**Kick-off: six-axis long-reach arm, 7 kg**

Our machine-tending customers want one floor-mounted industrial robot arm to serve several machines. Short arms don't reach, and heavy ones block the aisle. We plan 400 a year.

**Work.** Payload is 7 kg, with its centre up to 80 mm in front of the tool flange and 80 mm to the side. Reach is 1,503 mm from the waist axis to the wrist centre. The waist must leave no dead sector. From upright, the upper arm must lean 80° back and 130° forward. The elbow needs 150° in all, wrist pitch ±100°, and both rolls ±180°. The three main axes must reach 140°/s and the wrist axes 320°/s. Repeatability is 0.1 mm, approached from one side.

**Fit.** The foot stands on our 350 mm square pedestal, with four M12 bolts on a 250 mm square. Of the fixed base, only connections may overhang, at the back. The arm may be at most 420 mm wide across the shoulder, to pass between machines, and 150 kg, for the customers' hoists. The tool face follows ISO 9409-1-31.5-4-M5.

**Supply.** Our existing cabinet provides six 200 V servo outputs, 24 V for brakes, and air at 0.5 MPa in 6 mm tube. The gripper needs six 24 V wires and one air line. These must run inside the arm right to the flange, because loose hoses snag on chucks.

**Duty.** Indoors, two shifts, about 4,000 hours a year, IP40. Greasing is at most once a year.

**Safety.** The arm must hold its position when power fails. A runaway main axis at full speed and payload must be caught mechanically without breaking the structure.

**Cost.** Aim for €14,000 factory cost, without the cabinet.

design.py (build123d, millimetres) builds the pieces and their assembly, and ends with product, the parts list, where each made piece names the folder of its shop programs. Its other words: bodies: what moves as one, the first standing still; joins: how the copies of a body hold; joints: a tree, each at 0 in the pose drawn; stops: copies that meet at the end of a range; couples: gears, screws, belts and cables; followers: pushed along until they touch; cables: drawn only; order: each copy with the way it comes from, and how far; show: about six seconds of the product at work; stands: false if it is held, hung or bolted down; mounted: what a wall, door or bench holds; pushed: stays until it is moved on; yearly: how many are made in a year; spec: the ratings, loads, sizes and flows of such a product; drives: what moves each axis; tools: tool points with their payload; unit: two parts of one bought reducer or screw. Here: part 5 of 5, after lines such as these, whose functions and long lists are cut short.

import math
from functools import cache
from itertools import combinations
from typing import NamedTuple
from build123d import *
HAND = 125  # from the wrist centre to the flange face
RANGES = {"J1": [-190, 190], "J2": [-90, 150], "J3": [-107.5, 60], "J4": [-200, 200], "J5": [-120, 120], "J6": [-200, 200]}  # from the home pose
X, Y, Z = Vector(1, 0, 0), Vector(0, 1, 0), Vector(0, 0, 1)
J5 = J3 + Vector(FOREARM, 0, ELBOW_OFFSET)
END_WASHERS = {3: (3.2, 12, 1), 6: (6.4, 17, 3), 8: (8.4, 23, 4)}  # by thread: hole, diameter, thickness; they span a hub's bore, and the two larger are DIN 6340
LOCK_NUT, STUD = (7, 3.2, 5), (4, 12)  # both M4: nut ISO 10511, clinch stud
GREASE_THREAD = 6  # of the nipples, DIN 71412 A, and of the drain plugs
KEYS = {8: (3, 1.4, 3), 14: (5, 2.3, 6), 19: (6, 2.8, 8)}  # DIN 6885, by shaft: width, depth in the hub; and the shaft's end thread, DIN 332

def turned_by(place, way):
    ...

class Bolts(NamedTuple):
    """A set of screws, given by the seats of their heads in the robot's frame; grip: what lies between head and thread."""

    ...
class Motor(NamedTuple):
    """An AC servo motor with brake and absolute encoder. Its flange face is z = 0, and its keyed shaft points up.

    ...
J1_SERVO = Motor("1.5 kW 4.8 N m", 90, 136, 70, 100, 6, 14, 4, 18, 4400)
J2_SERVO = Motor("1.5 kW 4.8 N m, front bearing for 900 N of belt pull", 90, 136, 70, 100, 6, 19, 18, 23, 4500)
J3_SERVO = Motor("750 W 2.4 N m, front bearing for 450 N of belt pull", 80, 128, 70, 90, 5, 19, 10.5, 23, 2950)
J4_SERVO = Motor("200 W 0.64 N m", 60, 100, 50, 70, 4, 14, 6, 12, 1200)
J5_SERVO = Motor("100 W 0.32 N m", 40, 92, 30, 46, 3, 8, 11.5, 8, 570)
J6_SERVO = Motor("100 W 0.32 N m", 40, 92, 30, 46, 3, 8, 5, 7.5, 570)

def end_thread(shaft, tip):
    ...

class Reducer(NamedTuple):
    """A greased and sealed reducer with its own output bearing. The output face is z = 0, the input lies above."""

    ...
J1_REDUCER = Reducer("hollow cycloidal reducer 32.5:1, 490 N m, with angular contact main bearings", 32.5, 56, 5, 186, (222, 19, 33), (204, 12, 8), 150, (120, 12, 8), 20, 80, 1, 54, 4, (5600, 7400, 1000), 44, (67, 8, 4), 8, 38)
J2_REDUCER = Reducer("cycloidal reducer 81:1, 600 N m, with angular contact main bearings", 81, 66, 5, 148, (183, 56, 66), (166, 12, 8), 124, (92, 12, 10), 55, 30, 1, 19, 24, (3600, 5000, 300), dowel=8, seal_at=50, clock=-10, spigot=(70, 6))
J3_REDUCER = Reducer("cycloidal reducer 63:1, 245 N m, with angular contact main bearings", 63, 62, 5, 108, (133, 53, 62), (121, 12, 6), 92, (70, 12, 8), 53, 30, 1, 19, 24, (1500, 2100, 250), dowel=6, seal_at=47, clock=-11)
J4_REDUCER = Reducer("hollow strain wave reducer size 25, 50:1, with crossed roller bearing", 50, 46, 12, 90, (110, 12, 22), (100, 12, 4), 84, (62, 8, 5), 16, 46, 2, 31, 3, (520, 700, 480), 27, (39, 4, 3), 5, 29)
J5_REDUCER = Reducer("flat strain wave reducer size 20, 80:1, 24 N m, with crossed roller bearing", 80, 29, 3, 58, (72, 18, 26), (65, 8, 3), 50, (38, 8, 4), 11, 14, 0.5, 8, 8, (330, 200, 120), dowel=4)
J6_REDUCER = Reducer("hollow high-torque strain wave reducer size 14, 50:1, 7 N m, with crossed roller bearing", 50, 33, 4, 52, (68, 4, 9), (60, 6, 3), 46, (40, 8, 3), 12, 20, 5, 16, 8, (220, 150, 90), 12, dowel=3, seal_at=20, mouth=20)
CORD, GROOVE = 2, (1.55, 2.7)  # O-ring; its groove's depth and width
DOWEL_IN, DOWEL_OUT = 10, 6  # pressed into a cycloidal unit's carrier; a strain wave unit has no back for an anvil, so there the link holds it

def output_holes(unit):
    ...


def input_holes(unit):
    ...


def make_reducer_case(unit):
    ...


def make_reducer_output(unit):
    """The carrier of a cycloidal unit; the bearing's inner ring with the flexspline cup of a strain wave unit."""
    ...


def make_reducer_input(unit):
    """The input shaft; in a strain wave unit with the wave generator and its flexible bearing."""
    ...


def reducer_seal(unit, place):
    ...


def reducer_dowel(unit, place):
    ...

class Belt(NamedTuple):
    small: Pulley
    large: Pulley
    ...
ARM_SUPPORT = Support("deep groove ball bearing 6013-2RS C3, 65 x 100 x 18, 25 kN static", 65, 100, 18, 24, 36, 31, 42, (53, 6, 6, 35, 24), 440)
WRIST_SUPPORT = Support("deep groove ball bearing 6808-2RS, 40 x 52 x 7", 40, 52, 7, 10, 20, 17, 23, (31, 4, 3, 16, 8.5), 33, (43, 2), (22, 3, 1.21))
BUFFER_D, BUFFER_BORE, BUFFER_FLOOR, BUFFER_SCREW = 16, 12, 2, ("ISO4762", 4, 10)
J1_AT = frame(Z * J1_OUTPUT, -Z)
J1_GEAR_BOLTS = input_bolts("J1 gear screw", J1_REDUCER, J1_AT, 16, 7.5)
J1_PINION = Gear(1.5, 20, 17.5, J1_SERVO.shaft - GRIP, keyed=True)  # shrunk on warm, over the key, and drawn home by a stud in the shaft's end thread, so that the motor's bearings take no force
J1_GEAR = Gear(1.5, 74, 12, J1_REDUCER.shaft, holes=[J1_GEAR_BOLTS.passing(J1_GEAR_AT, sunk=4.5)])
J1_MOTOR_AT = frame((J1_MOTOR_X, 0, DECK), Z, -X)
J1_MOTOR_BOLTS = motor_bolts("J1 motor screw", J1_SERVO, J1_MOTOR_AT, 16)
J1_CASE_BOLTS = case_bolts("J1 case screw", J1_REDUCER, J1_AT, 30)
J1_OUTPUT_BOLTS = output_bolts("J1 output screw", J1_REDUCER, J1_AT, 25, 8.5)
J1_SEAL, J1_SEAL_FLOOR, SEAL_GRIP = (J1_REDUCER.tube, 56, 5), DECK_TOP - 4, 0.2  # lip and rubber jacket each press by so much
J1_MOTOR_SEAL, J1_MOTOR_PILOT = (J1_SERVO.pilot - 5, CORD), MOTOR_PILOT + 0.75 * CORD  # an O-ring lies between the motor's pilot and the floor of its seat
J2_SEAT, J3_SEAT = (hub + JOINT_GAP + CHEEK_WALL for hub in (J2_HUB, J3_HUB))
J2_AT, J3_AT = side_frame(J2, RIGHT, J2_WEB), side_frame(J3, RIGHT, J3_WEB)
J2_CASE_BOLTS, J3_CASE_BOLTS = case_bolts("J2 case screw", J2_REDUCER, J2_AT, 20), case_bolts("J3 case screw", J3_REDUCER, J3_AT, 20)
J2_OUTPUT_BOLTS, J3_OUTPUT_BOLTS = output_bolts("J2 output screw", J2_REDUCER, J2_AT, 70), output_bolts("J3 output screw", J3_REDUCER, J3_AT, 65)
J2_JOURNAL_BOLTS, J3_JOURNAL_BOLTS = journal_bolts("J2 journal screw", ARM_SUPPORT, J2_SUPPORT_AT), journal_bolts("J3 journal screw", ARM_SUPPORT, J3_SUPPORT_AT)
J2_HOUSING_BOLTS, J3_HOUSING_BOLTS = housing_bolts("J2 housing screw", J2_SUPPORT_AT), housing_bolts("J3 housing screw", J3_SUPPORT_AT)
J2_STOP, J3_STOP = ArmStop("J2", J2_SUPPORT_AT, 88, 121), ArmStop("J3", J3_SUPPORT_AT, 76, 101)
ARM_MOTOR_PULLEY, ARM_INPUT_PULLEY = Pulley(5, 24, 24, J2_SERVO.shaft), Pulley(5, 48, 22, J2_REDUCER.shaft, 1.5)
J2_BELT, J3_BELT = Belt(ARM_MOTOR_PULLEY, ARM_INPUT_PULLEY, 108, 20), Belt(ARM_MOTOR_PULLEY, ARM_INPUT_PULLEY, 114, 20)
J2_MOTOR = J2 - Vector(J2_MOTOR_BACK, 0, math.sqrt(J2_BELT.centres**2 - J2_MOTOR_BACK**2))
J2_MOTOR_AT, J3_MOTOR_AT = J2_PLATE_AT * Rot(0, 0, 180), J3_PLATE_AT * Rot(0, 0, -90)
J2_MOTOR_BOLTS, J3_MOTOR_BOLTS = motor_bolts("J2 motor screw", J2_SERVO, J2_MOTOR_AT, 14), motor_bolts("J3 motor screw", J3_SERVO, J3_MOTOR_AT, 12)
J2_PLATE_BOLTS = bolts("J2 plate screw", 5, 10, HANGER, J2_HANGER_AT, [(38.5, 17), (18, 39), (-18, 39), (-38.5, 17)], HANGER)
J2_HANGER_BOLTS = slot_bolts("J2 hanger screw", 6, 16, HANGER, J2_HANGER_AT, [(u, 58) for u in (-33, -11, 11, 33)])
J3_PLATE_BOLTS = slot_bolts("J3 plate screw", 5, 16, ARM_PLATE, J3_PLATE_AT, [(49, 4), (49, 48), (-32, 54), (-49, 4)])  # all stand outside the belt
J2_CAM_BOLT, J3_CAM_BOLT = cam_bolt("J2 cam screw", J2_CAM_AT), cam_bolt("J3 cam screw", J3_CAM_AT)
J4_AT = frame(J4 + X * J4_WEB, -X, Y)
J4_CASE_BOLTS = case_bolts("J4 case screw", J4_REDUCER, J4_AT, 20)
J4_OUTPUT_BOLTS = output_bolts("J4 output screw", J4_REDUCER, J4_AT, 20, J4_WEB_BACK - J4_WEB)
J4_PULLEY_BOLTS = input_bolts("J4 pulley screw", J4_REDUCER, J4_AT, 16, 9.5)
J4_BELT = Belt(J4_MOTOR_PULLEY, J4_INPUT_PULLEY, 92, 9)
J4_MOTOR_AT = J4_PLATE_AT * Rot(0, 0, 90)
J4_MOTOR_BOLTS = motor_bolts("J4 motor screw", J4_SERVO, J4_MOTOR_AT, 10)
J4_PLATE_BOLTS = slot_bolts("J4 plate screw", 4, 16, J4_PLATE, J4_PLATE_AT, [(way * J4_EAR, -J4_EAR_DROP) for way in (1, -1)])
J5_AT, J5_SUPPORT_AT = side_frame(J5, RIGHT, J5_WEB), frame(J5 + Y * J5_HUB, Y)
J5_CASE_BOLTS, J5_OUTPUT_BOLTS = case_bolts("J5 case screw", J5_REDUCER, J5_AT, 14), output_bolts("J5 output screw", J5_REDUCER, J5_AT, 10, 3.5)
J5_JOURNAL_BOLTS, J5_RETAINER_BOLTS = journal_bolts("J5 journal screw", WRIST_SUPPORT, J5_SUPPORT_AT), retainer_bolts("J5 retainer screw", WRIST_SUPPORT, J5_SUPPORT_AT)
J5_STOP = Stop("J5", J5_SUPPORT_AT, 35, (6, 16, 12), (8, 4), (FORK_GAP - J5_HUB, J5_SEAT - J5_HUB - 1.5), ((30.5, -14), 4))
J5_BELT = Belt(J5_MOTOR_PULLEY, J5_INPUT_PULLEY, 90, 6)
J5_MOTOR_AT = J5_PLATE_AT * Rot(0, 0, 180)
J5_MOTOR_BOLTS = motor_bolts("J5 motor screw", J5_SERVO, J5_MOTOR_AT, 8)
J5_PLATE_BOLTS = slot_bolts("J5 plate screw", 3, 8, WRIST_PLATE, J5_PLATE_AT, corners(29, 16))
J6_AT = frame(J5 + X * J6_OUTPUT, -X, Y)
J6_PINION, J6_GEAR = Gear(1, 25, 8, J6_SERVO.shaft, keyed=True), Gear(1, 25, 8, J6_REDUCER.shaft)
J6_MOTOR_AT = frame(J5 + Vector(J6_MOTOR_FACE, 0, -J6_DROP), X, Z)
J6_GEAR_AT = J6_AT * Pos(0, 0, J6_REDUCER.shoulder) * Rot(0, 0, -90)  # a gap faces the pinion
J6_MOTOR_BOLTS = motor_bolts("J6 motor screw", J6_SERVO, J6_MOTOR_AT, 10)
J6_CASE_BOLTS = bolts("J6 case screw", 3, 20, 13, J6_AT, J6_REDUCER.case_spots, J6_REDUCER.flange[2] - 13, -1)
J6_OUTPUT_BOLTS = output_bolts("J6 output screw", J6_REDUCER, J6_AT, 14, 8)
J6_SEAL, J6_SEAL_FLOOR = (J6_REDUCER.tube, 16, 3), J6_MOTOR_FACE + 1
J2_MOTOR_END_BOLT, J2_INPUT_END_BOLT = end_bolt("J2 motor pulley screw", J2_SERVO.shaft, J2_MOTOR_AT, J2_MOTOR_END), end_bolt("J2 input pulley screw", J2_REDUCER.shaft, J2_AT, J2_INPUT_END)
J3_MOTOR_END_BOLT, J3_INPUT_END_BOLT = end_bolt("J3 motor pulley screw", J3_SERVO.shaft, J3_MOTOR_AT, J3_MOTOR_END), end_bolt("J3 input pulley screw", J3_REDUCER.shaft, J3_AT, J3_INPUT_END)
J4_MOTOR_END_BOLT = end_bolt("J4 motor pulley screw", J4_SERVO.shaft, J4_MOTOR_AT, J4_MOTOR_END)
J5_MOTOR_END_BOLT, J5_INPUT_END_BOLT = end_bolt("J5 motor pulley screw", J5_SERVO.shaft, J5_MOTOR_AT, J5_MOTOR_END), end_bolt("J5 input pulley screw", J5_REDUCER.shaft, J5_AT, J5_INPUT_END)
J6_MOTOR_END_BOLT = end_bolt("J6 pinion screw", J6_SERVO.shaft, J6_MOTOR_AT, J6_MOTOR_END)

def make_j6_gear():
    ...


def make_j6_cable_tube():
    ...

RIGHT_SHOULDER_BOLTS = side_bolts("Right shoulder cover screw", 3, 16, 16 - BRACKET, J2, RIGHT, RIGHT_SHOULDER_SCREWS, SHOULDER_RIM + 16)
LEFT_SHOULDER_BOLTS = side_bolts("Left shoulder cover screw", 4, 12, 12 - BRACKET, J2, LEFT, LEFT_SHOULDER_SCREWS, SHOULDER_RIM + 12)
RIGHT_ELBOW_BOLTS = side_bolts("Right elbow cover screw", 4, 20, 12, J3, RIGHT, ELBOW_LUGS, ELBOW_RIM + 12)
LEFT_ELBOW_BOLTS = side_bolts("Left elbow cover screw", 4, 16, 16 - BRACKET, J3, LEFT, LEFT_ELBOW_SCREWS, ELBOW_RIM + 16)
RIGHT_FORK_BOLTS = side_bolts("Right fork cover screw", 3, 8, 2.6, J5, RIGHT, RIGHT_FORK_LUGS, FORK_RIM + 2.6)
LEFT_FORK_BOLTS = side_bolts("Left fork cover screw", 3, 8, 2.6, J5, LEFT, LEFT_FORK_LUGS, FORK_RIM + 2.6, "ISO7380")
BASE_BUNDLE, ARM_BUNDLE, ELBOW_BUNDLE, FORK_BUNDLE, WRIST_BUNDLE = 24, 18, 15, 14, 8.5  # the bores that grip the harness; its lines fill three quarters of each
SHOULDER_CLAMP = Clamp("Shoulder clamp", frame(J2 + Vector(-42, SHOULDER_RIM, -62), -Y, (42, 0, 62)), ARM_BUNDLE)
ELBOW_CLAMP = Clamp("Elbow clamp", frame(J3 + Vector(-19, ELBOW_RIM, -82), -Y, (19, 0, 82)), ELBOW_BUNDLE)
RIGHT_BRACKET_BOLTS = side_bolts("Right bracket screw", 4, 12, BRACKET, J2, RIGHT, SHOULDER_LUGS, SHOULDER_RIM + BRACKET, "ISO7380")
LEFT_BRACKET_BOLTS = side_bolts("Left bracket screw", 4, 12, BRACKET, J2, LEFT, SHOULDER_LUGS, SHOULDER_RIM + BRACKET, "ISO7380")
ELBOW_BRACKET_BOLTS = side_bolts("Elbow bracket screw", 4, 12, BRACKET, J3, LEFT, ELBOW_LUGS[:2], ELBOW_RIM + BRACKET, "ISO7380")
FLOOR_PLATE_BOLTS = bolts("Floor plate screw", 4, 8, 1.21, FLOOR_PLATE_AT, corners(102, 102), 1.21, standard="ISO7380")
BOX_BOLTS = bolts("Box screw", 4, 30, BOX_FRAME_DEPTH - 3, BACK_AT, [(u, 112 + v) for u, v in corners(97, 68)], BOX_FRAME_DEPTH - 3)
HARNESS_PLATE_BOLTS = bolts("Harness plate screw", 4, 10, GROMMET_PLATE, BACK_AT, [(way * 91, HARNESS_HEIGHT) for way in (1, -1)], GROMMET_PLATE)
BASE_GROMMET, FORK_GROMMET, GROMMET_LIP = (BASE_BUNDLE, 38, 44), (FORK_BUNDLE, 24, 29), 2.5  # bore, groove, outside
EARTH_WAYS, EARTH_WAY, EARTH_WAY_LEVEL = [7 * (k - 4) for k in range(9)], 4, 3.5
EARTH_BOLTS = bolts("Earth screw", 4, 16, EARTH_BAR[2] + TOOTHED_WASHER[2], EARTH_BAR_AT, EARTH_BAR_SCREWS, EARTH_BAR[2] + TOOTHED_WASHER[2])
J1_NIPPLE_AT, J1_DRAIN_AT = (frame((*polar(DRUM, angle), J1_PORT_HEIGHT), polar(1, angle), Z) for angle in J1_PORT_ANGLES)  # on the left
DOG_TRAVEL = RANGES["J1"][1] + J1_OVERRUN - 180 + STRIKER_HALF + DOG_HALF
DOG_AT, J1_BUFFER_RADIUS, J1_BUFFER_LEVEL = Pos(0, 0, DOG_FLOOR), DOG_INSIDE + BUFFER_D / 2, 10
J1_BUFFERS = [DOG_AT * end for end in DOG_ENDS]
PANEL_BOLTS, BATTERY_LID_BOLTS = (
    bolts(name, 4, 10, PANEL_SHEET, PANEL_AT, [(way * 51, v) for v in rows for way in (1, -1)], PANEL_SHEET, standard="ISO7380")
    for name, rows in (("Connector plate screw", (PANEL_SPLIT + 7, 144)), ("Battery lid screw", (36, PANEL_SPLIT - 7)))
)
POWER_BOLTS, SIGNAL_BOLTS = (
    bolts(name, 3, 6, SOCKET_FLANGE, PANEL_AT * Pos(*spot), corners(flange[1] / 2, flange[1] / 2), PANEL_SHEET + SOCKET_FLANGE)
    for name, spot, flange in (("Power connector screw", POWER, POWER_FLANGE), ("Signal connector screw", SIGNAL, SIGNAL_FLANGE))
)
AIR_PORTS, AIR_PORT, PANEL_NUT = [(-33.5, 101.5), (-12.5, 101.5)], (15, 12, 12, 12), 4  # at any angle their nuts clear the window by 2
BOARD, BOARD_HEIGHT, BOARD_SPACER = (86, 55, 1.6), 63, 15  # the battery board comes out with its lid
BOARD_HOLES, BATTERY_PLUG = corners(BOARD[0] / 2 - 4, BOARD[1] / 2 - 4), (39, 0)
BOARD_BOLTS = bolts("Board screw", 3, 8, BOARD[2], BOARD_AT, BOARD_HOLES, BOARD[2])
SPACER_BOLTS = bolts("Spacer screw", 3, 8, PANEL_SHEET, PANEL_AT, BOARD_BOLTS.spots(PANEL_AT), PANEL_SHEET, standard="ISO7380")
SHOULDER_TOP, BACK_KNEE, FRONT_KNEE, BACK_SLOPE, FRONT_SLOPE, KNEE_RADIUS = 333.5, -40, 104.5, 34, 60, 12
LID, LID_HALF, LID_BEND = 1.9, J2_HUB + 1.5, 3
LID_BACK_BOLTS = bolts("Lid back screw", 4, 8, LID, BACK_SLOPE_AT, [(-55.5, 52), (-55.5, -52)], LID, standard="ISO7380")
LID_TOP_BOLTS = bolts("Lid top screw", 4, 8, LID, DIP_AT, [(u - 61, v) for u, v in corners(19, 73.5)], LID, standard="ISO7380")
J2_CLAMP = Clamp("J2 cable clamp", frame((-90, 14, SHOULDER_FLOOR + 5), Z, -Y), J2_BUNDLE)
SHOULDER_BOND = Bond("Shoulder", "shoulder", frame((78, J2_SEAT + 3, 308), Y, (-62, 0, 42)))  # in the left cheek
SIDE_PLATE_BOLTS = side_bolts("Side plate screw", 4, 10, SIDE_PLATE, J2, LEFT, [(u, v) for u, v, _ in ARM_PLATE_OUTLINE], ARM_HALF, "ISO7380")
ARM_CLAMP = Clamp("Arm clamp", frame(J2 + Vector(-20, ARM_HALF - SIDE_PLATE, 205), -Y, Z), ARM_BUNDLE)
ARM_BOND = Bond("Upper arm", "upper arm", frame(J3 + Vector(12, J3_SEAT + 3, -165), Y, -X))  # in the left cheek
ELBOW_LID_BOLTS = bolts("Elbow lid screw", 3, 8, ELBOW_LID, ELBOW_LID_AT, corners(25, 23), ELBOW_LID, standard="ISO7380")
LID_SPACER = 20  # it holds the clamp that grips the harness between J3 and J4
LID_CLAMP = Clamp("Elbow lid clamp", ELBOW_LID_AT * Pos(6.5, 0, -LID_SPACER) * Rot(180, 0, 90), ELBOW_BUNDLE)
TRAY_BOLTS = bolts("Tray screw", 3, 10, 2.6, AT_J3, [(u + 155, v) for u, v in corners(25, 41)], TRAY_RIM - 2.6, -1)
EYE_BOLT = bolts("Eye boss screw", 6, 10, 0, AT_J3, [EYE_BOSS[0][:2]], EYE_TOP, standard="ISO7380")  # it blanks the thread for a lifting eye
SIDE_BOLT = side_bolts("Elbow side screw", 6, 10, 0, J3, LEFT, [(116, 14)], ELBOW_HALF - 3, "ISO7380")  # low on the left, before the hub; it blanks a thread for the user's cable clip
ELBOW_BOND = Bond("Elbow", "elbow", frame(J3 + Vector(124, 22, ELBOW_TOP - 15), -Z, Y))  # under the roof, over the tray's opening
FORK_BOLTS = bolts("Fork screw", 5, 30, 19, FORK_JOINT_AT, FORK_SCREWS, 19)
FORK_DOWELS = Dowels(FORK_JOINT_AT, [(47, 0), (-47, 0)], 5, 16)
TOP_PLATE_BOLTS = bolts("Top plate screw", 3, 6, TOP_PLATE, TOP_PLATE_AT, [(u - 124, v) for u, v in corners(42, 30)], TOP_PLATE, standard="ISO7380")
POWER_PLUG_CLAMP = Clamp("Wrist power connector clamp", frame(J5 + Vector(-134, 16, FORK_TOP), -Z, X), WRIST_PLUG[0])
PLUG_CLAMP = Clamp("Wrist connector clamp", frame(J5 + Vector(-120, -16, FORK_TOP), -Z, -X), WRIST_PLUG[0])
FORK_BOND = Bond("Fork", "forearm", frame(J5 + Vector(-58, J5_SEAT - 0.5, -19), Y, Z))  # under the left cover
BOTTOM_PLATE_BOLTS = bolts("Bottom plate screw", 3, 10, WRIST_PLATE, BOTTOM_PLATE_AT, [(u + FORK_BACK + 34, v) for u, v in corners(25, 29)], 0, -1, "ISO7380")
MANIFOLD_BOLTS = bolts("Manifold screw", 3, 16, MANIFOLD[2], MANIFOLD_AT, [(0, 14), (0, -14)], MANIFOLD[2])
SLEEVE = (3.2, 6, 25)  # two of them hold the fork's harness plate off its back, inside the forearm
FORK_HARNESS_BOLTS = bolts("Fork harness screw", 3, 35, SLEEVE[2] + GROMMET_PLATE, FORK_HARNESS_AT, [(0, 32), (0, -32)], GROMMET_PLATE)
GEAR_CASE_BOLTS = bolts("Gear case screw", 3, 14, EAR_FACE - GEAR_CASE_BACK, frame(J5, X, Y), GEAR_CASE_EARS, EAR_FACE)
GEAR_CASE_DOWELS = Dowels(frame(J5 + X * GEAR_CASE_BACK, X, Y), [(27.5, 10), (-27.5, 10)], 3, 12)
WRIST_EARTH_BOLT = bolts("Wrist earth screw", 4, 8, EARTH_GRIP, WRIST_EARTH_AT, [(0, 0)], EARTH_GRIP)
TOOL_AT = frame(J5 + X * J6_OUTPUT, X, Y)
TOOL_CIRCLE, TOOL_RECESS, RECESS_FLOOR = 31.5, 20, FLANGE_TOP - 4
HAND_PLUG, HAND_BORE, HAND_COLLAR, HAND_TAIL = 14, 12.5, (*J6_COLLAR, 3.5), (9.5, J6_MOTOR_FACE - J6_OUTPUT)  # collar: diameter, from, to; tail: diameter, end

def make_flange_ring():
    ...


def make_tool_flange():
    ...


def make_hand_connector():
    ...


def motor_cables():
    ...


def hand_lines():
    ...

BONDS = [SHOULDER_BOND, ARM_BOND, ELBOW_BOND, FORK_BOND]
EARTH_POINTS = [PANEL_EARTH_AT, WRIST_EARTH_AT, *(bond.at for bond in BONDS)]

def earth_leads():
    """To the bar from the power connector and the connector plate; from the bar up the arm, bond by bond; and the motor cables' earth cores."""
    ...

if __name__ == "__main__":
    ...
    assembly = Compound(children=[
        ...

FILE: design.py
        J6_GEAR_AT * make_j6_gear(),  # J6 gear
        J6_AT * make_reducer_case(J6_REDUCER),  # J6 reducer case
        J6_AT * make_reducer_output(J6_REDUCER),  # J6 reducer output
        J6_AT * make_reducer_input(J6_REDUCER),  # J6 reducer input
        reducer_seal(J6_REDUCER, J6_AT),  # J6 O-ring
        reducer_dowel(J6_REDUCER, J6_AT),  # J6 dowel
        *J6_CASE_BOLTS.copies(),  # J6 case screw
        *J6_OUTPUT_BOLTS.copies(),  # J6 output screw
        J6_AT * make_j6_cable_tube(),  # J6 cable tube
        TOOL_AT * make_flange_ring(),  # Flange ring
        TOOL_AT * make_tool_flange(),  # Tool flange
        TOOL_AT * make_hand_connector(),  # Hand connector
    ])


# ---------------------------------------------------------------- product


class Drive(NamedTuple):
    name: str
    on: str
    moves: str
    reducer_at: Location
    axis: Vector
    motor: Motor
    motor_at: Location
    reducer: Reducer
    stage: tuple  # the motor's wheel and the reducer's, as copies; then the belt, or the gears' ratio
    rated: float
    peak: float
    speed: float

DRIVES = [
    Drive("J1", "base", "shoulder", J1_AT, Z, J1_SERVO, J1_MOTOR_AT, J1_REDUCER, ("J1 pinion-1", "J1 centre gear-1", -J1_GEAR.teeth / J1_PINION.teeth), 460, 1200, 234),
    Drive("J2", "shoulder", "upper arm", J2_AT, Y, J2_SERVO, J2_MOTOR_AT, J2_REDUCER, ("Arm motor pulley-1", "Arm input pulley-1", J2_BELT), 600, 1500, 164),
    Drive("J3", "upper arm", "elbow", J3_AT, Y, J3_SERVO, J3_MOTOR_AT, J3_REDUCER, ("Arm motor pulley-2", "Arm input pulley-2", J3_BELT), 240, 610, 219),
    Drive("J4", "elbow", "forearm", J4_AT, X, J4_SERVO, J4_MOTOR_AT, J4_REDUCER, ("J4 motor pulley-1", "J4 input pulley-1", J4_BELT), 35, 98, 375),
    Drive("J5", "forearm", "wrist", J5_AT, Y, J5_SERVO, J5_MOTOR_AT, J5_REDUCER, ("J5 motor pulley-1", "J5 input pulley-1", J5_BELT), 18, 51, 450),
    Drive("J6", "wrist", "flange", J6_AT, X, J6_SERVO, J6_MOTOR_AT, J6_REDUCER, ("J6 pinion-1", "J6 gear-1", -J6_GEAR.teeth / J6_PINION.teeth), 7, 23, 720),
]
MOTOR_PARTS = {"stator": 0.55, "rotor": 0.2, "brake": 0.2, "encoder": 0.05}  # shares of its mass
REDUCER_PARTS = ("case", "output", "input")


def copies(*items):
    """The copies' names: of a set of screws all, of a bare name the first."""
    return [name for item in items for name in (item.names() if isinstance(item, Bolts) else copies(*item) if isinstance(item, list) else [item if item[0] == "@" or item.rpartition("-")[2].isdigit() else item + "-1"])]


def motor_of(axis):
    return [f"{axis} motor {part}" for part in MOTOR_PARTS]


def reducer_of(axis):
    return [f"{axis} reducer {part}" for part in REDUCER_PARTS]


def bearing_of(axis):
    return [f"{axis} bearing {part} ring" for part in ("inner", "outer")]


def fixed_parts(axis):
    return [f"{axis} motor stator", f"{axis} motor brake", f"{axis} motor encoder", f"{axis} reducer case"]


def both(name, pair=1):
    return [f"{name}-{2 * pair - 1}", f"{name}-{2 * pair}"]


def washers_of(screws):
    return [name.replace("screw", "washer") for name in screws.names()]


def earth_point(number):
    return [f"Toothed lock washer-{number}", f"Earth lug-{number}"]


def bond_of(bond):
    """Its washer, two lugs and screw."""
    number = len(EARTH_POINTS) - len(BONDS) + BONDS.index(bond) + 1
    return [*earth_point(number), f"Earth lug-{number + len(BONDS)}", bond.bolt]


def stop_of(number):
    return [f"Arm stop-{number}", both(("Arm buffer", "Elbow buffer")[number - 1]), both("Arm buffer screw", number)]


LID_SEALS = ("Lid seal", "Left lid seal")
BODIES = {
    "base": ["Base", FLOOR_PLATE_BOLTS, HARNESS_PLATE_BOLTS, EARTH_BOLTS, BOX_BOLTS, PANEL_BOLTS, POWER_BOLTS, SIGNAL_BOLTS, BATTERY_LID_BOLTS, SPACER_BOLTS, BOARD_BOLTS, J1_MOTOR_BOLTS, J1_CASE_BOLTS],
    "J1 rotor": ["J1 motor rotor", "J1 pinion"],
    "J1 input": ["J1 reducer input", "J1 centre gear", J1_GEAR_BOLTS],
    "J1 dog": ["J1 stop dog", both("J1 buffer"), both("J1 buffer screw")],
    "shoulder": [
        "Shoulder", "J1 reducer output", "J1 dowel", "J1 cable tube", J1_OUTPUT_BOLTS, stop_of(1), J2_STOP.bolt, "Shoulder lid", *LID_SEALS, LID_BACK_BOLTS, LID_TOP_BOLTS,
        both("Shoulder bracket"), RIGHT_BRACKET_BOLTS, LEFT_BRACKET_BOLTS, "Shoulder clamp", SHOULDER_CLAMP.screw, "Right shoulder cover", RIGHT_SHOULDER_BOLTS, "Left shoulder cover", LEFT_SHOULDER_BOLTS,
        fixed_parts("J2"), J2_MOTOR_BOLTS, "J2 motor plate", J2_PLATE_BOLTS, "J2 motor hanger", J2_HANGER_BOLTS, "J2 O-ring", J2_CASE_BOLTS, "J2 belt", "J2 bearing outer ring", "Arm bearing housing-1", J2_HOUSING_BOLTS,
        washers_of(J2_HANGER_BOLTS), "Tension cam-1", J2_CAM_BOLT, "J2 cable clamp", J2_CLAMP.screw, *bond_of(SHOULDER_BOND),
    ],
    "J2 rotor": ["J2 motor rotor", "Arm motor pulley-1", "J2 motor pulley washer", J2_MOTOR_END_BOLT],
    "J2 input": ["J2 reducer input", "Arm input pulley-1", "J2 input pulley washer", J2_INPUT_END_BOLT],
    "upper arm": [
        "Upper arm", "J2 reducer output", "J2 dowel", J2_OUTPUT_BOLTS, "J2 bearing inner ring", "Arm journal-1", "Arm cable bush-1", J2_JOURNAL_BOLTS, stop_of(2), J3_STOP.bolt,
        "Arm side plate", SIDE_PLATE_BOLTS, "Arm clamp", "Arm clamp stud", "Arm clamp nut",
        "Elbow bracket", ELBOW_BRACKET_BOLTS, "Elbow clamp", ELBOW_CLAMP.screw, "Right elbow cover", RIGHT_ELBOW_BOLTS, "Left elbow cover", LEFT_ELBOW_BOLTS, fixed_parts("J3"), J3_MOTOR_BOLTS,
        "J3 motor plate", washers_of(J3_PLATE_BOLTS), J3_PLATE_BOLTS, "J3 O-ring", J3_CASE_BOLTS, "J3 belt", "J3 bearing outer ring", "Arm bearing housing-2", J3_HOUSING_BOLTS, "Tension cam-2", J3_CAM_BOLT, *bond_of(ARM_BOND),
    ],
    "J3 rotor": ["J3 motor rotor", "Arm motor pulley-2", "J3 motor pulley washer", J3_MOTOR_END_BOLT],
    "J3 input": ["J3 reducer input", "Arm input pulley-2", "J3 input pulley washer", J3_INPUT_END_BOLT],
    "elbow": [
        "Elbow block", "J3 reducer output", "J3 dowel", J3_OUTPUT_BOLTS, "J3 bearing inner ring", "Arm journal-2", "Arm cable bush-2", J3_JOURNAL_BOLTS, *bond_of(ELBOW_BOND),
        "Elbow lid", ELBOW_LID_BOLTS, "Elbow lid stud", "Elbow lid spacer", "Elbow lid clamp", LID_CLAMP.screw, EYE_BOLT, SIDE_BOLT, "Elbow tray", TRAY_BOLTS,
        fixed_parts("J4"), J4_MOTOR_BOLTS, "J4 motor plate", washers_of(J4_PLATE_BOLTS), J4_PLATE_BOLTS, "J4 O-ring", J4_CASE_BOLTS, "J4 belt",
    ],
    "J4 rotor": ["J4 motor rotor", "J4 motor pulley", "J4 motor pulley washer", J4_MOTOR_END_BOLT],
    "J4 input": ["J4 reducer input", "J4 input pulley", J4_PULLEY_BOLTS],
    "forearm": [
        "Forearm", "J4 reducer output", "J4 dowel", "J4 cable tube", J4_OUTPUT_BOLTS, "Wrist fork", FORK_BOLTS, both("Fork dowel"), "Fork top plate", TOP_PLATE_BOLTS, "Fork bottom plate", BOTTOM_PLATE_BOLTS,
        "Air manifold", MANIFOLD_BOLTS, "Right fork cover", RIGHT_FORK_BOLTS, "Left fork cover", LEFT_FORK_BOLTS, fixed_parts("J5"), J5_MOTOR_BOLTS, "J5 motor plate", J5_PLATE_BOLTS, J5_CASE_BOLTS,
        washers_of(J5_PLATE_BOLTS), "J5 belt", "J5 bearing outer ring", "Wrist bearing retainer", J5_RETAINER_BOLTS, J5_STOP.bolt, both("Sleeve"), "Fork harness plate", FORK_HARNESS_BOLTS, "Fork grommet",
        "Wrist connector", "Wrist connector clamp", "Wrist power connector", "Wrist power connector clamp", both("Wrist connector stud"), both("Wrist connector nut"), *bond_of(FORK_BOND),
    ],
    "J5 rotor": ["J5 motor rotor", "J5 motor pulley", "J5 motor pulley washer", J5_MOTOR_END_BOLT],
    "J5 input": ["J5 reducer input", "J5 input pulley", "J5 input pulley washer", J5_INPUT_END_BOLT],
    "wrist": [
        "Wrist body", "J5 reducer output", "J5 dowel", J5_OUTPUT_BOLTS, "J5 bearing inner ring", "Wrist journal", "Wrist cable bush", "Wrist grommet", J5_JOURNAL_BOLTS, both("Wrist buffer"),
        "Gear case", GEAR_CASE_BOLTS, both("Gear case dowel"), earth_point(2), WRIST_EARTH_BOLT, "J6 oil seal", "Grease nipple-2", "Drain plug-2",
        fixed_parts("J6"), J6_MOTOR_BOLTS, "J6 O-ring", J6_CASE_BOLTS, "Flange ring",
    ],
    "J6 rotor": ["J6 motor rotor", "J6 pinion", "J6 pinion washer", J6_MOTOR_END_BOLT],
    "J6 input": ["J6 reducer input", "J6 gear"],
    "flange": ["Tool flange", "J6 reducer output", "J6 dowel", "J6 cable tube", J6_OUTPUT_BOLTS, "Hand connector"],
}


def made(material, finish, *names):
    return {name: {"folder": name.lower().replace(" ", "_"), "material": material, "finish": finish} for name in names}


def bought(name, finish, material, grams, **more):
    return {"bought": name, "finish": finish, "material": material, "grams": round(grams, 1), **more}


def thread(male, d, pitch, start, end):
    return {"threads": [{"male": male, "d": d, "pitch": pitch, "from": [0, 0, start], "to": [0, 0, end]}]}


def large_washer(shaft):
    return {"bought": "shaft end washer {} x {} x {}".format(*END_WASHERS[KEYS[shaft][2]]), "finish": "zinc steel", "material": "steel"}


def drive_pieces(drive):
    axis, motor, unit = drive.name, drive.motor, drive.reducer
    taps = {"rotor": [end_thread(motor.shaft, motor.stand + motor.reach)], "output": output_holes(unit), "input": input_holes(unit)}
    threads = {part: {"threads": found} for part, holes in taps.items() if (found := [thread for hole in holes if hole.tap for thread in hole.threads()])}
    pieces = {f"{axis} motor {part}": bought(motor.name, "steel" if part == "rotor" else "black paint", "steel", share * motor.grams, **threads.get(part, {})) for part, share in MOTOR_PARTS.items()}
    pieces |= {f"{axis} reducer {part}": bought(unit.name, "steel", "steel", grams, **threads.get(part, {})) for part, grams in zip(REDUCER_PARTS, unit.grams)}
    pieces[f"{axis} dowel"] = {"bought": f"ISO2338 {unit.dowel}x{unit.dowel_in + DOWEL_OUT}"}
    if unit.seal_at:
        pieces[f"{axis} O-ring"] = {"bought": f"ORING {unit.body - 3}x{CORD}", "material": "rubber NBR"}
    if isinstance(belt := drive.stage[2], Belt):
        pieces[f"{axis} belt"] = bought(belt.name, "black rubber", "rubber", belt.teeth * belt.pitch**2 * belt.width / 1200)
        for wheel, shaft in [("motor", motor.shaft)] + [("input", unit.shaft)] * (not unit.tube):
            pieces[f"{axis} {wheel} pulley washer"] = large_washer(shaft)
    return pieces


def put(way, travel, *items):
    """A step for each item, or for each list of them. Screws come along their own axes."""
    return [{"put": copies(item), "from": item.out if isinstance(item, Bolts) else way, "travel": travel} for item in items]


def slid(item, *path):
    return [{"put": copies(item), "path": list(path)}]


def group(name, first, *steps):
    return [{"group": name, "steps": [{"put": copies(first)}, *(step for some in steps for step in some)]}]


def sealed_reducer(axis, *more):
    """A reducer with its O-ring."""
    return group(f"{axis} reducer", reducer_of(axis), [{"put": [f"{axis} O-ring-1"], "in_place": "opened"}], *more)


def buffered(name, first, cups, screws, places):
    """A dog or tee with its two buffers."""
    return group(name, first, *(put(turned_by(at, Z), 40, cup, screw) for at, cup, screw in zip(places, cups, screws)))


def arm_joint(axis, number, case, output, journal, housing, stop):
    """J2 and J3, once the next link stands between the cheeks. The housing's screws are tightened last, with the link turned to the middle of its range."""
    return [
        *sealed_reducer(axis, put(Y, 100, f"{axis} dowel")),
        *put(-Y, 180, f"@{axis} reducer", case, output),
        *group(f"{axis} journal", f"Arm journal-{number}", put(Y, 60, f"Arm cable bush-{number}")),
        *put(Y, 120, f"@{axis} journal", journal, bearing_of(axis), f"Arm bearing housing-{number}", housing),
        *buffered(f"{axis} stop", *stop_of(number), stop.buffers),
        *put(Y, 120, f"@{axis} stop", stop.bolt),
    ]


def belted(axis):
    return [{"put": [f"{axis} belt-1"], "in_place": "wound"}]


def arm_belt(axis, number, end, cam, *path):
    """The belt is hung on the flanged pulley; the two slide on together, the pulley on its shaft and the belt on the motor's plain pulley."""
    return [
        *group(f"{axis} belt", f"Arm input pulley-{number}", [{"put": [f"{axis} belt-1"], "in_place": "wound"}]),
        *slid(f"@{axis} belt", *path),
        *put(-Y, 100, f"{axis} input pulley washer", end, f"Tension cam-{number}", cam),
    ]


# Screws are of class 10.9 and go in with medium thread lock; the J1 motor's, whose holes reach the gear chamber, with thread sealant. Both are left undrawn
# The washers on the motors' slots are of 300 HV, and are put on their screws beforehand, so that the driver brings both; the order lays them first
# Screws in the plastic covers go in dry, at 0.6 N m: thread lock cracks ABS.
# The J1 and J6 gears run in lithium EP grease NLGI 00, 130 g and 8 g, which leaves air over it. It is pumped in at the nipple with the drain plug out, up to that port, and renewed so every 6,000 hours.
# The grease, and the liquid gasket under the J6 motor, are left undrawn
ORDER = [
    {"put": ["Base-1"]},
    *put(Z, 80, "J1 oil seal"),
    *put(turned_by(J1_NIPPLE_AT, Z), 40, "Grease nipple-1"),
    *put(turned_by(J1_DRAIN_AT, Z), 40, "Drain plug-1"),
    *group("J1 motor", motor_of("J1"), put(Z, 40, "J1 pinion")),
    *put(-Z, 200, "J1 motor O-ring", "@J1 motor", J1_MOTOR_BOLTS),
    *sealed_reducer("J1", put(Z, 100, "J1 dowel", "J1 cable tube"), put(-Z, 100, "J1 centre gear", J1_GEAR_BOLTS)),  # the tube goes in first, while a ring anvil reaches the carrier's back
    *buffered("dog", "J1 stop dog", both("J1 buffer"), both("J1 buffer screw"), J1_BUFFERS),
    *put(Z, 200, "@J1 reducer", J1_CASE_BOLTS, "@dog", "Shoulder", J1_OUTPUT_BOLTS),
    *slid("J2 motor hanger", -Y * 8, Z * 9, -Y * 100),
    *put(-Y, 100, washers_of(J2_HANGER_BOLTS), J2_HANGER_BOLTS),
    *group("J2 motor", motor_of("J2"), put(-Y, 40, "J2 motor plate", J2_MOTOR_BOLTS, "Arm motor pulley-1", "J2 motor pulley washer", J2_MOTOR_END_BOLT)),
    {"put": ["@J2 motor"], "turn": {"at": (J2_MOTOR.X, 9 - J2_SEAT, SHOULDER_TOP + 16), "axis": X, "angle": 60}, "from": Z, "travel": 350},  # shaft first through the top, then swung level
    *put(-Y, 100, J2_PLATE_BOLTS),
    *put(Z, 350, "Upper arm"),
    *arm_joint("J2", 1, J2_CASE_BOLTS, J2_OUTPUT_BOLTS, J2_JOURNAL_BOLTS, J2_HOUSING_BOLTS, J2_STOP),
    *arm_belt("J2", 1, J2_INPUT_END_BOLT, J2_CAM_BOLT, -Y * 24.5, Z * 6, -Y * 60),
    *group("J3 motor", motor_of("J3"), put(-Y, 40, "J3 motor plate", J3_MOTOR_BOLTS, "Arm motor pulley-2", "J3 motor pulley washer", J3_MOTOR_END_BOLT)),
    *put(-Y, 230, "@J3 motor"),
    *group("elbow", "Elbow block", put(-Z, 160, EYE_BOLT, SIDE_BOLT, *bond_of(ELBOW_BOND))),
    *put(Z, 250, "@elbow"),
    *arm_joint("J3", 2, J3_CASE_BOLTS, J3_OUTPUT_BOLTS, J3_JOURNAL_BOLTS, J3_HOUSING_BOLTS, J3_STOP),
    *arm_belt("J3", 2, J3_INPUT_END_BOLT, J3_CAM_BOLT, -Y * 100),
    *put(-Y, 100, washers_of(J3_PLATE_BOLTS), J3_PLATE_BOLTS),
    *sealed_reducer("J4", put(-X, 40, "J4 input pulley", J4_PULLEY_BOLTS), put(X, 100, "J4 cable tube")),
    *put(X, 120, "@J4 reducer", J4_CASE_BOLTS),
    *group("J4 motor", motor_of("J4"), put(X, 120, "J4 motor plate", J4_MOTOR_BOLTS, "J4 motor pulley", "J4 motor pulley washer", J4_MOTOR_END_BOLT)),
    *slid("@J4 motor", X * 1.5, -Z * 160),
    *belted("J4"),
    *group("forearm", "Forearm", put(-X, 30, "J4 dowel")),
    *put(X, 380, washers_of(J4_PLATE_BOLTS), J4_PLATE_BOLTS, "@forearm", J4_OUTPUT_BOLTS),
    *group(
        "wrist",
        "Wrist fork",
        group("fork harness plate", "Fork harness plate", put(-X, 20, "Fork grommet")),
        put(-X, 45, both("Fork dowel"), both("Sleeve"), "@fork harness plate", FORK_HARNESS_BOLTS),
        group("J5 motor", motor_of("J5"), put(-Y, 110, "J5 motor plate", J5_MOTOR_BOLTS, "J5 motor pulley", "J5 motor pulley washer", J5_MOTOR_END_BOLT)),
        put(-Y, 130, "@J5 motor"),
        group("wrist body", "Wrist body", put(X, 20, both("Gear case dowel")), put(Y, 20, both("Wrist buffer")), put(-Y, 20, "J5 dowel")),
        put(X, 120, "@wrist body"),
        group("J5 reducer", reducer_of("J5")),
        put(-Y, 60, "@J5 reducer", J5_CASE_BOLTS),
        put(Y, 100, J5_OUTPUT_BOLTS, "Wrist grommet", "Wrist cable bush", bearing_of("J5"), "Wrist bearing retainer", J5_RETAINER_BOLTS, "Wrist journal", J5_JOURNAL_BOLTS, J5_STOP.bolt),
        put(-Y, 40, "J5 input pulley", "J5 input pulley washer", J5_INPUT_END_BOLT),
        belted("J5"),
        put(-Y, 40, washers_of(J5_PLATE_BOLTS), J5_PLATE_BOLTS),
        group(
            "gear case",
            "Gear case",
            put(X, 60, "J6 oil seal"),
            group("J6 motor", motor_of("J6"), put(X, 30, "J6 pinion", "J6 pinion washer", J6_MOTOR_END_BOLT)),
            put(-X, 110, *earth_point(2), WRIST_EARTH_BOLT, "@J6 motor", J6_MOTOR_BOLTS),
        ),
        sealed_reducer("J6", put(-X, 30, "J6 gear"), put(X, 70, "J6 cable tube")),
        group("flange", "Tool flange", put(-X, 40, "J6 dowel", "Hand connector")),
        put(X, 110, "@gear case", GEAR_CASE_BOLTS, "@J6 reducer", "Flange ring", J6_CASE_BOLTS, "@flange", J6_OUTPUT_BOLTS),
        put(Y, 30, ["Grease nipple-2", "Drain plug-2"]),
    ),
    *put(X, 80, "@wrist"),
    *(step for name, seat_at in zip(FORK_BOLTS.names(), FORK_BOLTS.seats) for step in slid(name, -X * (FORK_BOLTS.length + 1), Y * math.copysign(50, seat_at.Y))),
    *put(Y, 80, *bond_of(SHOULDER_BOND), *bond_of(ARM_BOND), *bond_of(FORK_BOND)),
    *put(Z, 90, "J2 cable clamp", J2_CLAMP.screw),
    *group("manifold", "Fork bottom plate", put(Z, 40, "Air manifold", MANIFOLD_BOLTS)),
    *put(-Z, 60, "@manifold", BOTTOM_PLATE_BOLTS, "Elbow tray", TRAY_BOLTS, "Floor plate", FLOOR_PLATE_BOLTS),
    *group(
        "top plate",
        "Fork top plate",
        put(Z, 20, both("Wrist connector stud")),
        put(-Z, 40, "Wrist connector clamp", "Wrist power connector clamp"),
        put(X, 80, "Wrist connector", "Wrist power connector"),
        put(-Z, 40, both("Wrist connector nut")),
    ),
    *put(Z, 40, "@top plate", TOP_PLATE_BOLTS),
    *group("elbow lid", "Elbow lid", put(ELBOW_LID_BOLTS.out, 20, "Elbow lid stud"), put(-ELBOW_LID_BOLTS.out, 40, "Elbow lid spacer", "Elbow lid clamp", LID_CLAMP.screw)),
    *put(ELBOW_LID_BOLTS.out, 60, "@elbow lid", ELBOW_LID_BOLTS),
    *group("shoulder lid", "Shoulder lid", put(-Y, 20, LID_SEALS[0]), put(Y, 20, LID_SEALS[1])),
    *slid("@shoulder lid", Z * 1, -X * 280),
    *put(Z, 40, LID_BACK_BOLTS, LID_TOP_BOLTS),
    *group("shoulder bracket", "Shoulder bracket-2", put(-Y, 50, "Shoulder clamp", SHOULDER_CLAMP.screw)),
    *group("side plate", "Arm side plate", put(Y, 20, "Arm clamp stud"), put(-Y, 50, "Arm clamp", "Arm clamp nut")),
    *group("elbow bracket", "Elbow bracket", put(-Y, 50, "Elbow clamp", ELBOW_CLAMP.screw)),
    *put(Y, 140, "@shoulder bracket", LEFT_BRACKET_BOLTS, "@side plate", SIDE_PLATE_BOLTS, "@elbow bracket", ELBOW_BRACKET_BOLTS),
    *put(Y, 60, "Left shoulder cover", LEFT_SHOULDER_BOLTS, "Left elbow cover", LEFT_ELBOW_BOLTS, "Left fork cover", LEFT_FORK_BOLTS),
    *put(-Y, 60, "Shoulder bracket-1", RIGHT_BRACKET_BOLTS, "Right shoulder cover", RIGHT_SHOULDER_BOLTS, "Right elbow cover", RIGHT_ELBOW_BOLTS, "Right fork cover", RIGHT_FORK_BOLTS),
    *group("harness plate", "Harness plate", put(-X, 20, "Base grommet")),
    *group(
        "connector plate",
        "Connector plate",
        put(-X, 40, "Earth stud", both("Air coupling")),
        put(X, 40, both("Air coupling nut"), *earth_point(1), "Earth nut"),
        put(-X, 40, ["Power connector", "Signal connector"], POWER_BOLTS, SIGNAL_BOLTS),
    ),
    *group("battery lid", "Battery lid", put(X, 40, [f"Spacer-{k + 1}" for k in range(len(BOARD_HOLES))], SPACER_BOLTS, "Battery board", BOARD_BOLTS)),
    *put(-X, 120, "@harness plate", HARNESS_PLATE_BOLTS, "Earth bar", both("Toothed lock washer", 4), EARTH_BOLTS, "Connector box", BOX_BOLTS, "@connector plate", PANEL_BOLTS, "@battery lid", BATTERY_LID_BOLTS),
]

STUDS = {"Earth stud": "Connector plate", "Arm clamp stud": "Arm side plate", "Elbow lid stud": "Elbow lid", "Wrist connector stud": "Fork top plate"}
PRESSED = [
    ("J1 pinion", "J1 motor rotor"), ("J6 gear", "J6 reducer input"),
    *STUDS.items(), ("Wrist connector stud-2", "Fork top plate"),  # they are clinched in before the sheet gets its finish
    *zip(both("Arm cable bush"), both("Arm journal")),
    ("J1 oil seal", "Base"), ("J6 oil seal", "Gear case"), ("Wrist grommet", "Wrist body"),
    *((f"{axis} cable tube", f"{axis} reducer output") for axis in ("J1", "J4", "J6")),  # at J4 and J6 they are pushed in by a bridge that is screwed to the output's own threads
    *((f"{axis} dowel", f"{axis} reducer output") for axis in ("J1", "J2", "J3")),
    ("J4 dowel", "Forearm"), ("J5 dowel", "Wrist body"), ("J6 dowel", "Tool flange"),
    *((dowel, "Wrist fork") for dowel in both("Fork dowel")),
    *((dowel, "Wrist body") for dowel in both("Gear case dowel")),
    ("J2 bearing inner ring", "Arm journal-1"), ("J3 bearing inner ring", "Arm journal-2"), ("J5 bearing inner ring", "Wrist journal"),
]
GLUED = [
    *((buffer, "Wrist body") for buffer in both("Wrist buffer")),
    *((seal, "Shoulder lid") for seal in LID_SEALS),
]

product = {
    "name": "Six-axis long-reach industrial arm, 7 kg",
    "yearly": 400,
    "pieces": {
        **made("cast iron", "white paint", "Base"),
        **made("ductile iron", "white paint", "Shoulder"),  # EN-GJS-500-7: its left cheek takes the blow of the J2 stop at a window

        **made("aluminium A356", "white paint", "Upper arm", "Elbow block", "Forearm", "Wrist fork", "Wrist body", "Gear case"),  # the upper arm is hardened to T6, for the blow of the J3 stop
        **made("aluminium A356", "black paint", "Connector box"),
        **made("ABS", "white plastic", *(f"{hand} {joint} cover" for hand in ("Right", "Left") for joint in ("shoulder", "elbow", "fork")), "Elbow tray"),
        **made("aluminium 5052-H32", "white paint", "Shoulder lid", "Elbow lid", "Fork top plate", "Fork bottom plate"),
        **made("mild steel S235", "white paint", "Arm side plate"),
        **made("mild steel S235", "blackened steel", "Connector plate", "Battery lid"),  # unpainted, so that the connectors' shells are earthed
        **made("mild steel S235", "zinc steel", "Floor plate", "Harness plate", "Fork harness plate", "Shoulder bracket", "Elbow bracket", "Wrist bearing retainer", "J2 motor hanger"),
        **made("mild steel S235", "zinc steel", *(f"J{k} motor plate" for k in (2, 3, 4, 5)), "J1 stop dog", "J1 buffer", "Arm buffer", "Elbow buffer", "Tension cam"),
        **made("structural steel S355", "zinc steel", "Arm stop"),
        **made("steel C45", "blackened steel", "Arm journal", "Arm bearing housing", "Wrist journal", "Flange ring", "Tool flange", "J1 cable tube", "J4 cable tube", "J6 cable tube"),
        **made("case-hardening steel 16MnCr5", "steel", "J1 pinion", "J1 centre gear", "J6 pinion", "J6 gear"),
        **made("acetal (POM)", "black plastic", "Arm cable bush", "Wrist cable bush"),
        **made("FR4", "green plastic", "Battery board"),
        **{name: piece for drive in DRIVES for name, piece in drive_pieces(drive).items()},
        **{name: bought(support.name, "steel", "steel", support.grams / 2) for axis, support in (("J2", ARM_SUPPORT), ("J3", ARM_SUPPORT), ("J5", WRIST_SUPPORT)) for name in bearing_of(axis)},
        **{clamp.name: bought(f"rubber-lined P-clamp DIN 3016, {clamp.bore} mm", "zinc steel", "steel", 14) for clamp in (SHOULDER_CLAMP, J2_CLAMP, ARM_CLAMP, ELBOW_CLAMP, LID_CLAMP, PLUG_CLAMP, POWER_PLUG_CLAMP)},
        **{name: {"bought": pulley.name, "finish": "blackened steel", "material": "steel"} for name, pulley in (("Arm motor pulley", ARM_MOTOR_PULLEY), ("Arm input pulley", ARM_INPUT_PULLEY))},
        **{
            f"{axis} {wheel} pulley": {"bought": pulley.name, "finish": "aluminium", "material": "aluminium"}
            for axis, belt in (("J4", J4_BELT), ("J5", J5_BELT)) for wheel, pulley in (("motor", belt.small), ("input", belt.large))
        },
        "Wrist buffer": {"bought": "urethane buffer disc {} x {}, 95 Shore A".format(*J5_STOP.buffer), "finish": "black rubber", "material": "rubber"},
        **{name: {"bought": "{} M{}x{}".format(*BUFFER_SCREW)} for name in ("J1 buffer screw", "Arm buffer screw")},
        **{item.name: {"bought": f"{item.standard} M{item.size}x{item.length}"} for items in BODIES.values() for item in items if isinstance(item, Bolts)},
        **{name: bought("rotary shaft seal {} x {} x {}, FKM".format(*sizes), "black rubber", "rubber FKM", sizes[0] / 5) for name, sizes in (("J1 oil seal", J1_SEAL), ("J6 oil seal", J6_SEAL))},
        "Grease nipple": bought(f"grease nipple DIN 71412 A M{GREASE_THREAD} x 1", "zinc steel", "steel", 2.5, **thread(True, GREASE_THREAD, 1, 0, -5.5)),
        "Drain plug": {"bought": f"ISO4026 M{GREASE_THREAD}x{GREASE_THREAD}"},
        **{name: bought(f"edge trim with a sealing lip, for {LID} mm sheet", "black rubber", "rubber EPDM", 1.5) for name in LID_SEALS},
        "J1 motor O-ring": {"bought": "ORING {}x{}".format(*J1_MOTOR_SEAL), "material": "rubber NBR"},
        **{name: bought("split strain relief grommet {} x {}".format(*sizes), "black rubber", "rubber EPDM", sizes[0] / 5) for name, sizes in (("Base grommet", BASE_GROMMET), ("Fork grommet", FORK_GROMMET))},
        "Wrist grommet": bought(f"split strain relief bush {WRIST_BUNDLE} x {WRIST_SUPPORT.way}", "black rubber", "rubber EPDM", 2.5),
        **{name: {"bought": "STUD M{}x{}".format(*STUD)} for name in STUDS},
        **{name: {"bought": f"ISO10511 M{STUD[0]}"} for name in ("Earth nut", "Arm clamp nut", "Wrist connector nut")},
        "J6 pinion washer": large_washer(J6_SERVO.shaft),
        **{screws.name.replace("screw", "washer"): {"bought": f"ISO7089 M{screws.size}"} for screws in (J2_HANGER_BOLTS, J3_PLATE_BOLTS, J4_PLATE_BOLTS, J5_PLATE_BOLTS)},
        "Sleeve": bought("spacer sleeve {} x {} x {}".format(*SLEEVE), "nickel", "brass", 4),
        "Earth lug": bought("crimp ring terminal M4, 1.5 to 2.5 mm2", "tin", "copper", 1),
        "Toothed lock washer": bought("serrated lock washer DIN 6798 A 4.3", "zinc steel", "steel", 0.14),
        "Earth bar": bought(f"earth bar, {len(EARTH_WAYS)} screw ways to 4 mm2, with two fixing holes", "nickel", "brass", 55),
        "Power connector": bought("circular connector with square flange, shell 36, 250 V, 10 contacts 30 A and 21 contacts 7.5 A, keyed", "black paint", "aluminium", 100),
        "Signal connector": bought("circular connector with square flange, shell 30, 55 pins, 60 V 3 A, keyed", "black paint", "aluminium", 70),
        "Wrist connector": bought("circular in-line signal connector pair, 17 contacts, 30 V 2 A, keyed", "black plastic", "PBT", 14),
        "Wrist power connector": bought("circular in-line servo power connector pair, 3 phases and earth 630 V 5 A, brake pair, keyed", "orange plastic", "PBT", 14),
        "Air coupling": bought("bulkhead union for 6 mm tube, M12 x 1", "black plastic", "brass", 12, **thread(True, AIR_PORT[2], 1, 0, -AIR_PORT[3])),
        "Air coupling nut": bought("panel nut M12 x 1", "nickel", "brass", 3, **thread(False, AIR_PORT[2], 1, 0, -PANEL_NUT)),
        "Spacer": bought(f"hexagon spacer M3 x {BOARD_SPACER}, tapped through", "nickel", "brass", 2.4, **thread(False, 3, 0.5, 0, -BOARD_SPACER)),
        "Elbow lid spacer": bought(f"hexagon spacer M4 x {LID_SPACER}, tapped through", "nickel", "brass", 5, **thread(False, 4, 0.7, 0, -LID_SPACER)),
        **{name: {"bought": f"ISO2338 {pins.d}x{pins.length}"} for name, pins in (("Fork dowel", FORK_DOWELS), ("Gear case dowel", GEAR_CASE_DOWELS))},
        "Air manifold": bought("pneumatic manifold block for two 6 mm and two 4 mm tubes, 1 MPa", "grey plastic", "PBT", 25),
        "Hand connector": bought("hybrid push-pull hand socket M14 x 1 with a moulded tail and twin spiral lead, 8 contacts 24 V 1 A and one air port, keyed", "black plastic", "brass", 14, **thread(True, HAND_PLUG, 1, RECESS_FLOOR, HAND_COLLAR[2])),
    },
    "bodies": {body: copies(*items) for body, items in BODIES.items()},
    "joins": [[*copies(*pair), kind] for kind, pairs in (("press", PRESSED), ("glue", GLUED), ("clamp", [(f"{name} clamp", name) for name in ("Wrist connector", "Wrist power connector")])) for pair in pairs],
    "joints": [
        joint
        for drive in DRIVES
        for joint in (
            {"name": drive.name, "type": "hinge", "on": drive.on, "moves": drive.moves, "at": drive.reducer_at.position, "axis": drive.axis, "range": RANGES[drive.name]},
            {"name": f"{drive.name} input", "type": "hinge", "on": drive.on, "moves": f"{drive.name} input", "at": drive.reducer_at.position, "axis": drive.axis},
            {"name": f"{drive.name} rotor", "type": "hinge", "on": drive.on, "moves": f"{drive.name} rotor", "at": drive.motor_at.position, "axis": drive.axis},
        )
    ] + [{"name": "J1 dog", "type": "hinge", "on": "base", "moves": "J1 dog", "at": DOG_AT.position, "axis": Z, "range": [-DOG_TRAVEL, DOG_TRAVEL]}],
    "followers": [{"joint": "J1 dog", "between": ["J1 stop dog-1", "Shoulder-1"], "pushed": True}],
    "stops": [{"joint": "J1 dog", "at": way * DOG_TRAVEL, "between": [buffer, "Base-1"]} for way, buffer in zip((-1, 1), both("J1 buffer"))],
    "couples": [
        couple
        for drive in DRIVES
        for couple in (
            {"follows": f"{drive.name} input", "drive": drive.name, "ratio": -drive.reducer.ratio if drive.reducer.wave else drive.reducer.ratio, "between": copies(*reducer_of(drive.name)[:0:-1]), "unit": True},
            {"follows": f"{drive.name} rotor", "drive": f"{drive.name} input", "between": drive.stage[:2], **({"belt": f"{drive.name} belt-1"} if isinstance(drive.stage[2], Belt) else {"ratio": drive.stage[2]})},
        )
    ],
    # Each rating is the lower of the reducer's and of the motor's through its gearing, at 70 to 80 % efficiency.
    "drives": [{"joint": drive.name, "by": copies(*motor_of(drive.name)[:2]), "rated": drive.rated, "peak": drive.peak, "speed": drive.speed, "brake": True} for drive in DRIVES],
    "tools": [{"on": "Tool flange-1", "at": J5 + X * HAND, "payload_kg": 7}],
    # Electrics. The controller stands in its own cabinet; its two cables plug into the connector box, and it holds the breaker and the fuses of every rail but the battery's.
    #   Motor rail, 3 x 200 V from six servo amplifiers, power connector, one orange cable a motor:
    #     J1 and J2 9 A (27 A peak) on 1.5 mm2 and J3 4.8 A (15 A) on 1 mm2: nine contacts of 30 A, one a phase; the tenth is the earth's.
    #     J4 1.3 A (4 A) on 0.5 mm2, J5 and J6 0.8 A (2.5 A) on 0.15 mm2: nine contacts of 7.5 A.
    #   Brake rail, 24 V 2.2 A from the controller's brake outputs, power connector: one pair in each motor's orange cable, twelve contacts of 7.5 A. The brakes close without power.
    #   Encoder rail, 5 V 0.9 A from the amplifiers, signal connector: one black cable a motor, with the battery pair and the serial line, which also reports the motor's heat.
    #   Battery rail, 3.6 V 1 mA at most from three lithium cells on the battery board, each behind a resistor and a diode, by its lead to the battery pair at the signal connector.
    #   Hand rail, 24 V 1 A and the hand's inputs from the controller's hand interface, signal connector: one cable to the hand socket in the flange.
    #   Earth: 2.5 mm2 from the power connector to the earth bar on the base, and from the bar to the stud of the connector plate. 1.5 mm2 runs from the bar up the arm,
    #     to a bond on the shoulder, the upper arm, the elbow, the fork and the gear case, 0.05 ohm. The earth core of each orange cable takes no contact of the connector:
    #     it leaves the jacket where that ends, and has a way of its own on the bar; at its far end it earths the motor's frame.
    #   The wrist comes off with its own short leads. Under the fork's top plate the J6 motor's orange cable parts at the wrist power connector, and the J6 encoder's
    #     and the hand's cables, 14 contacts at 24 V or less, at the wrist connector, 16 mm away. The air tubes part at the manifold.
    #   The two-channel stop button is on the pendant and the cabinet; it cuts the motor rail and the brake rail. The arm has no fan.
    #   Air, 0.5 MPa: two 6 mm tubes to the manifold in the fork, and one 4 mm tube on to the hand socket. The other 4 mm port is plugged; hand valves are the user's.
    #   The harness is gripped in the base, in the shoulder's cheek (the J2 cables on its floor), twice on the upper arm, in the elbow, the fork and the wrist body; between these it twists on the axes, in greased sleeves.
    #   Its sleeves, lacing and slack are left undrawn
    "cables": motor_cables() + hand_lines() + earth_leads(),
    "order": ORDER,
    "show": [
        {"move": {"J1": -55, "J2": 42, "J3": 8, "J5": 40}, "seconds": 1.2},
        {"move": {"J2": 54, "J3": 6, "J5": 30, "J6": 90}, "seconds": 0.6},
        {"move": {"J2": 15, "J3": -5, "J5": 80}, "seconds": 0.7},
        {"move": {"J1": 70, "J2": 20, "J3": -35, "J4": 110, "J5": -60, "J6": -120}, "seconds": 1.5},
        {"move": {"J2": 40, "J3": -55, "J4": 0, "J5": 15, "J6": 0}, "seconds": 0.9},
        {"move": {"J1": 0, "J2": 0, "J3": 0, "J5": 0}, "seconds": 1.2},
    ],
    "stands": False,
    "mounted": ["Base-1"],
    # Lids and covers sit on foam tape, which is left undrawn
    "spec": {"grams": 130000, "ip": 40, "mates": [["Base-1", "holes 250"], ["Tool flange-1", "PCD 31.5"]]},
}
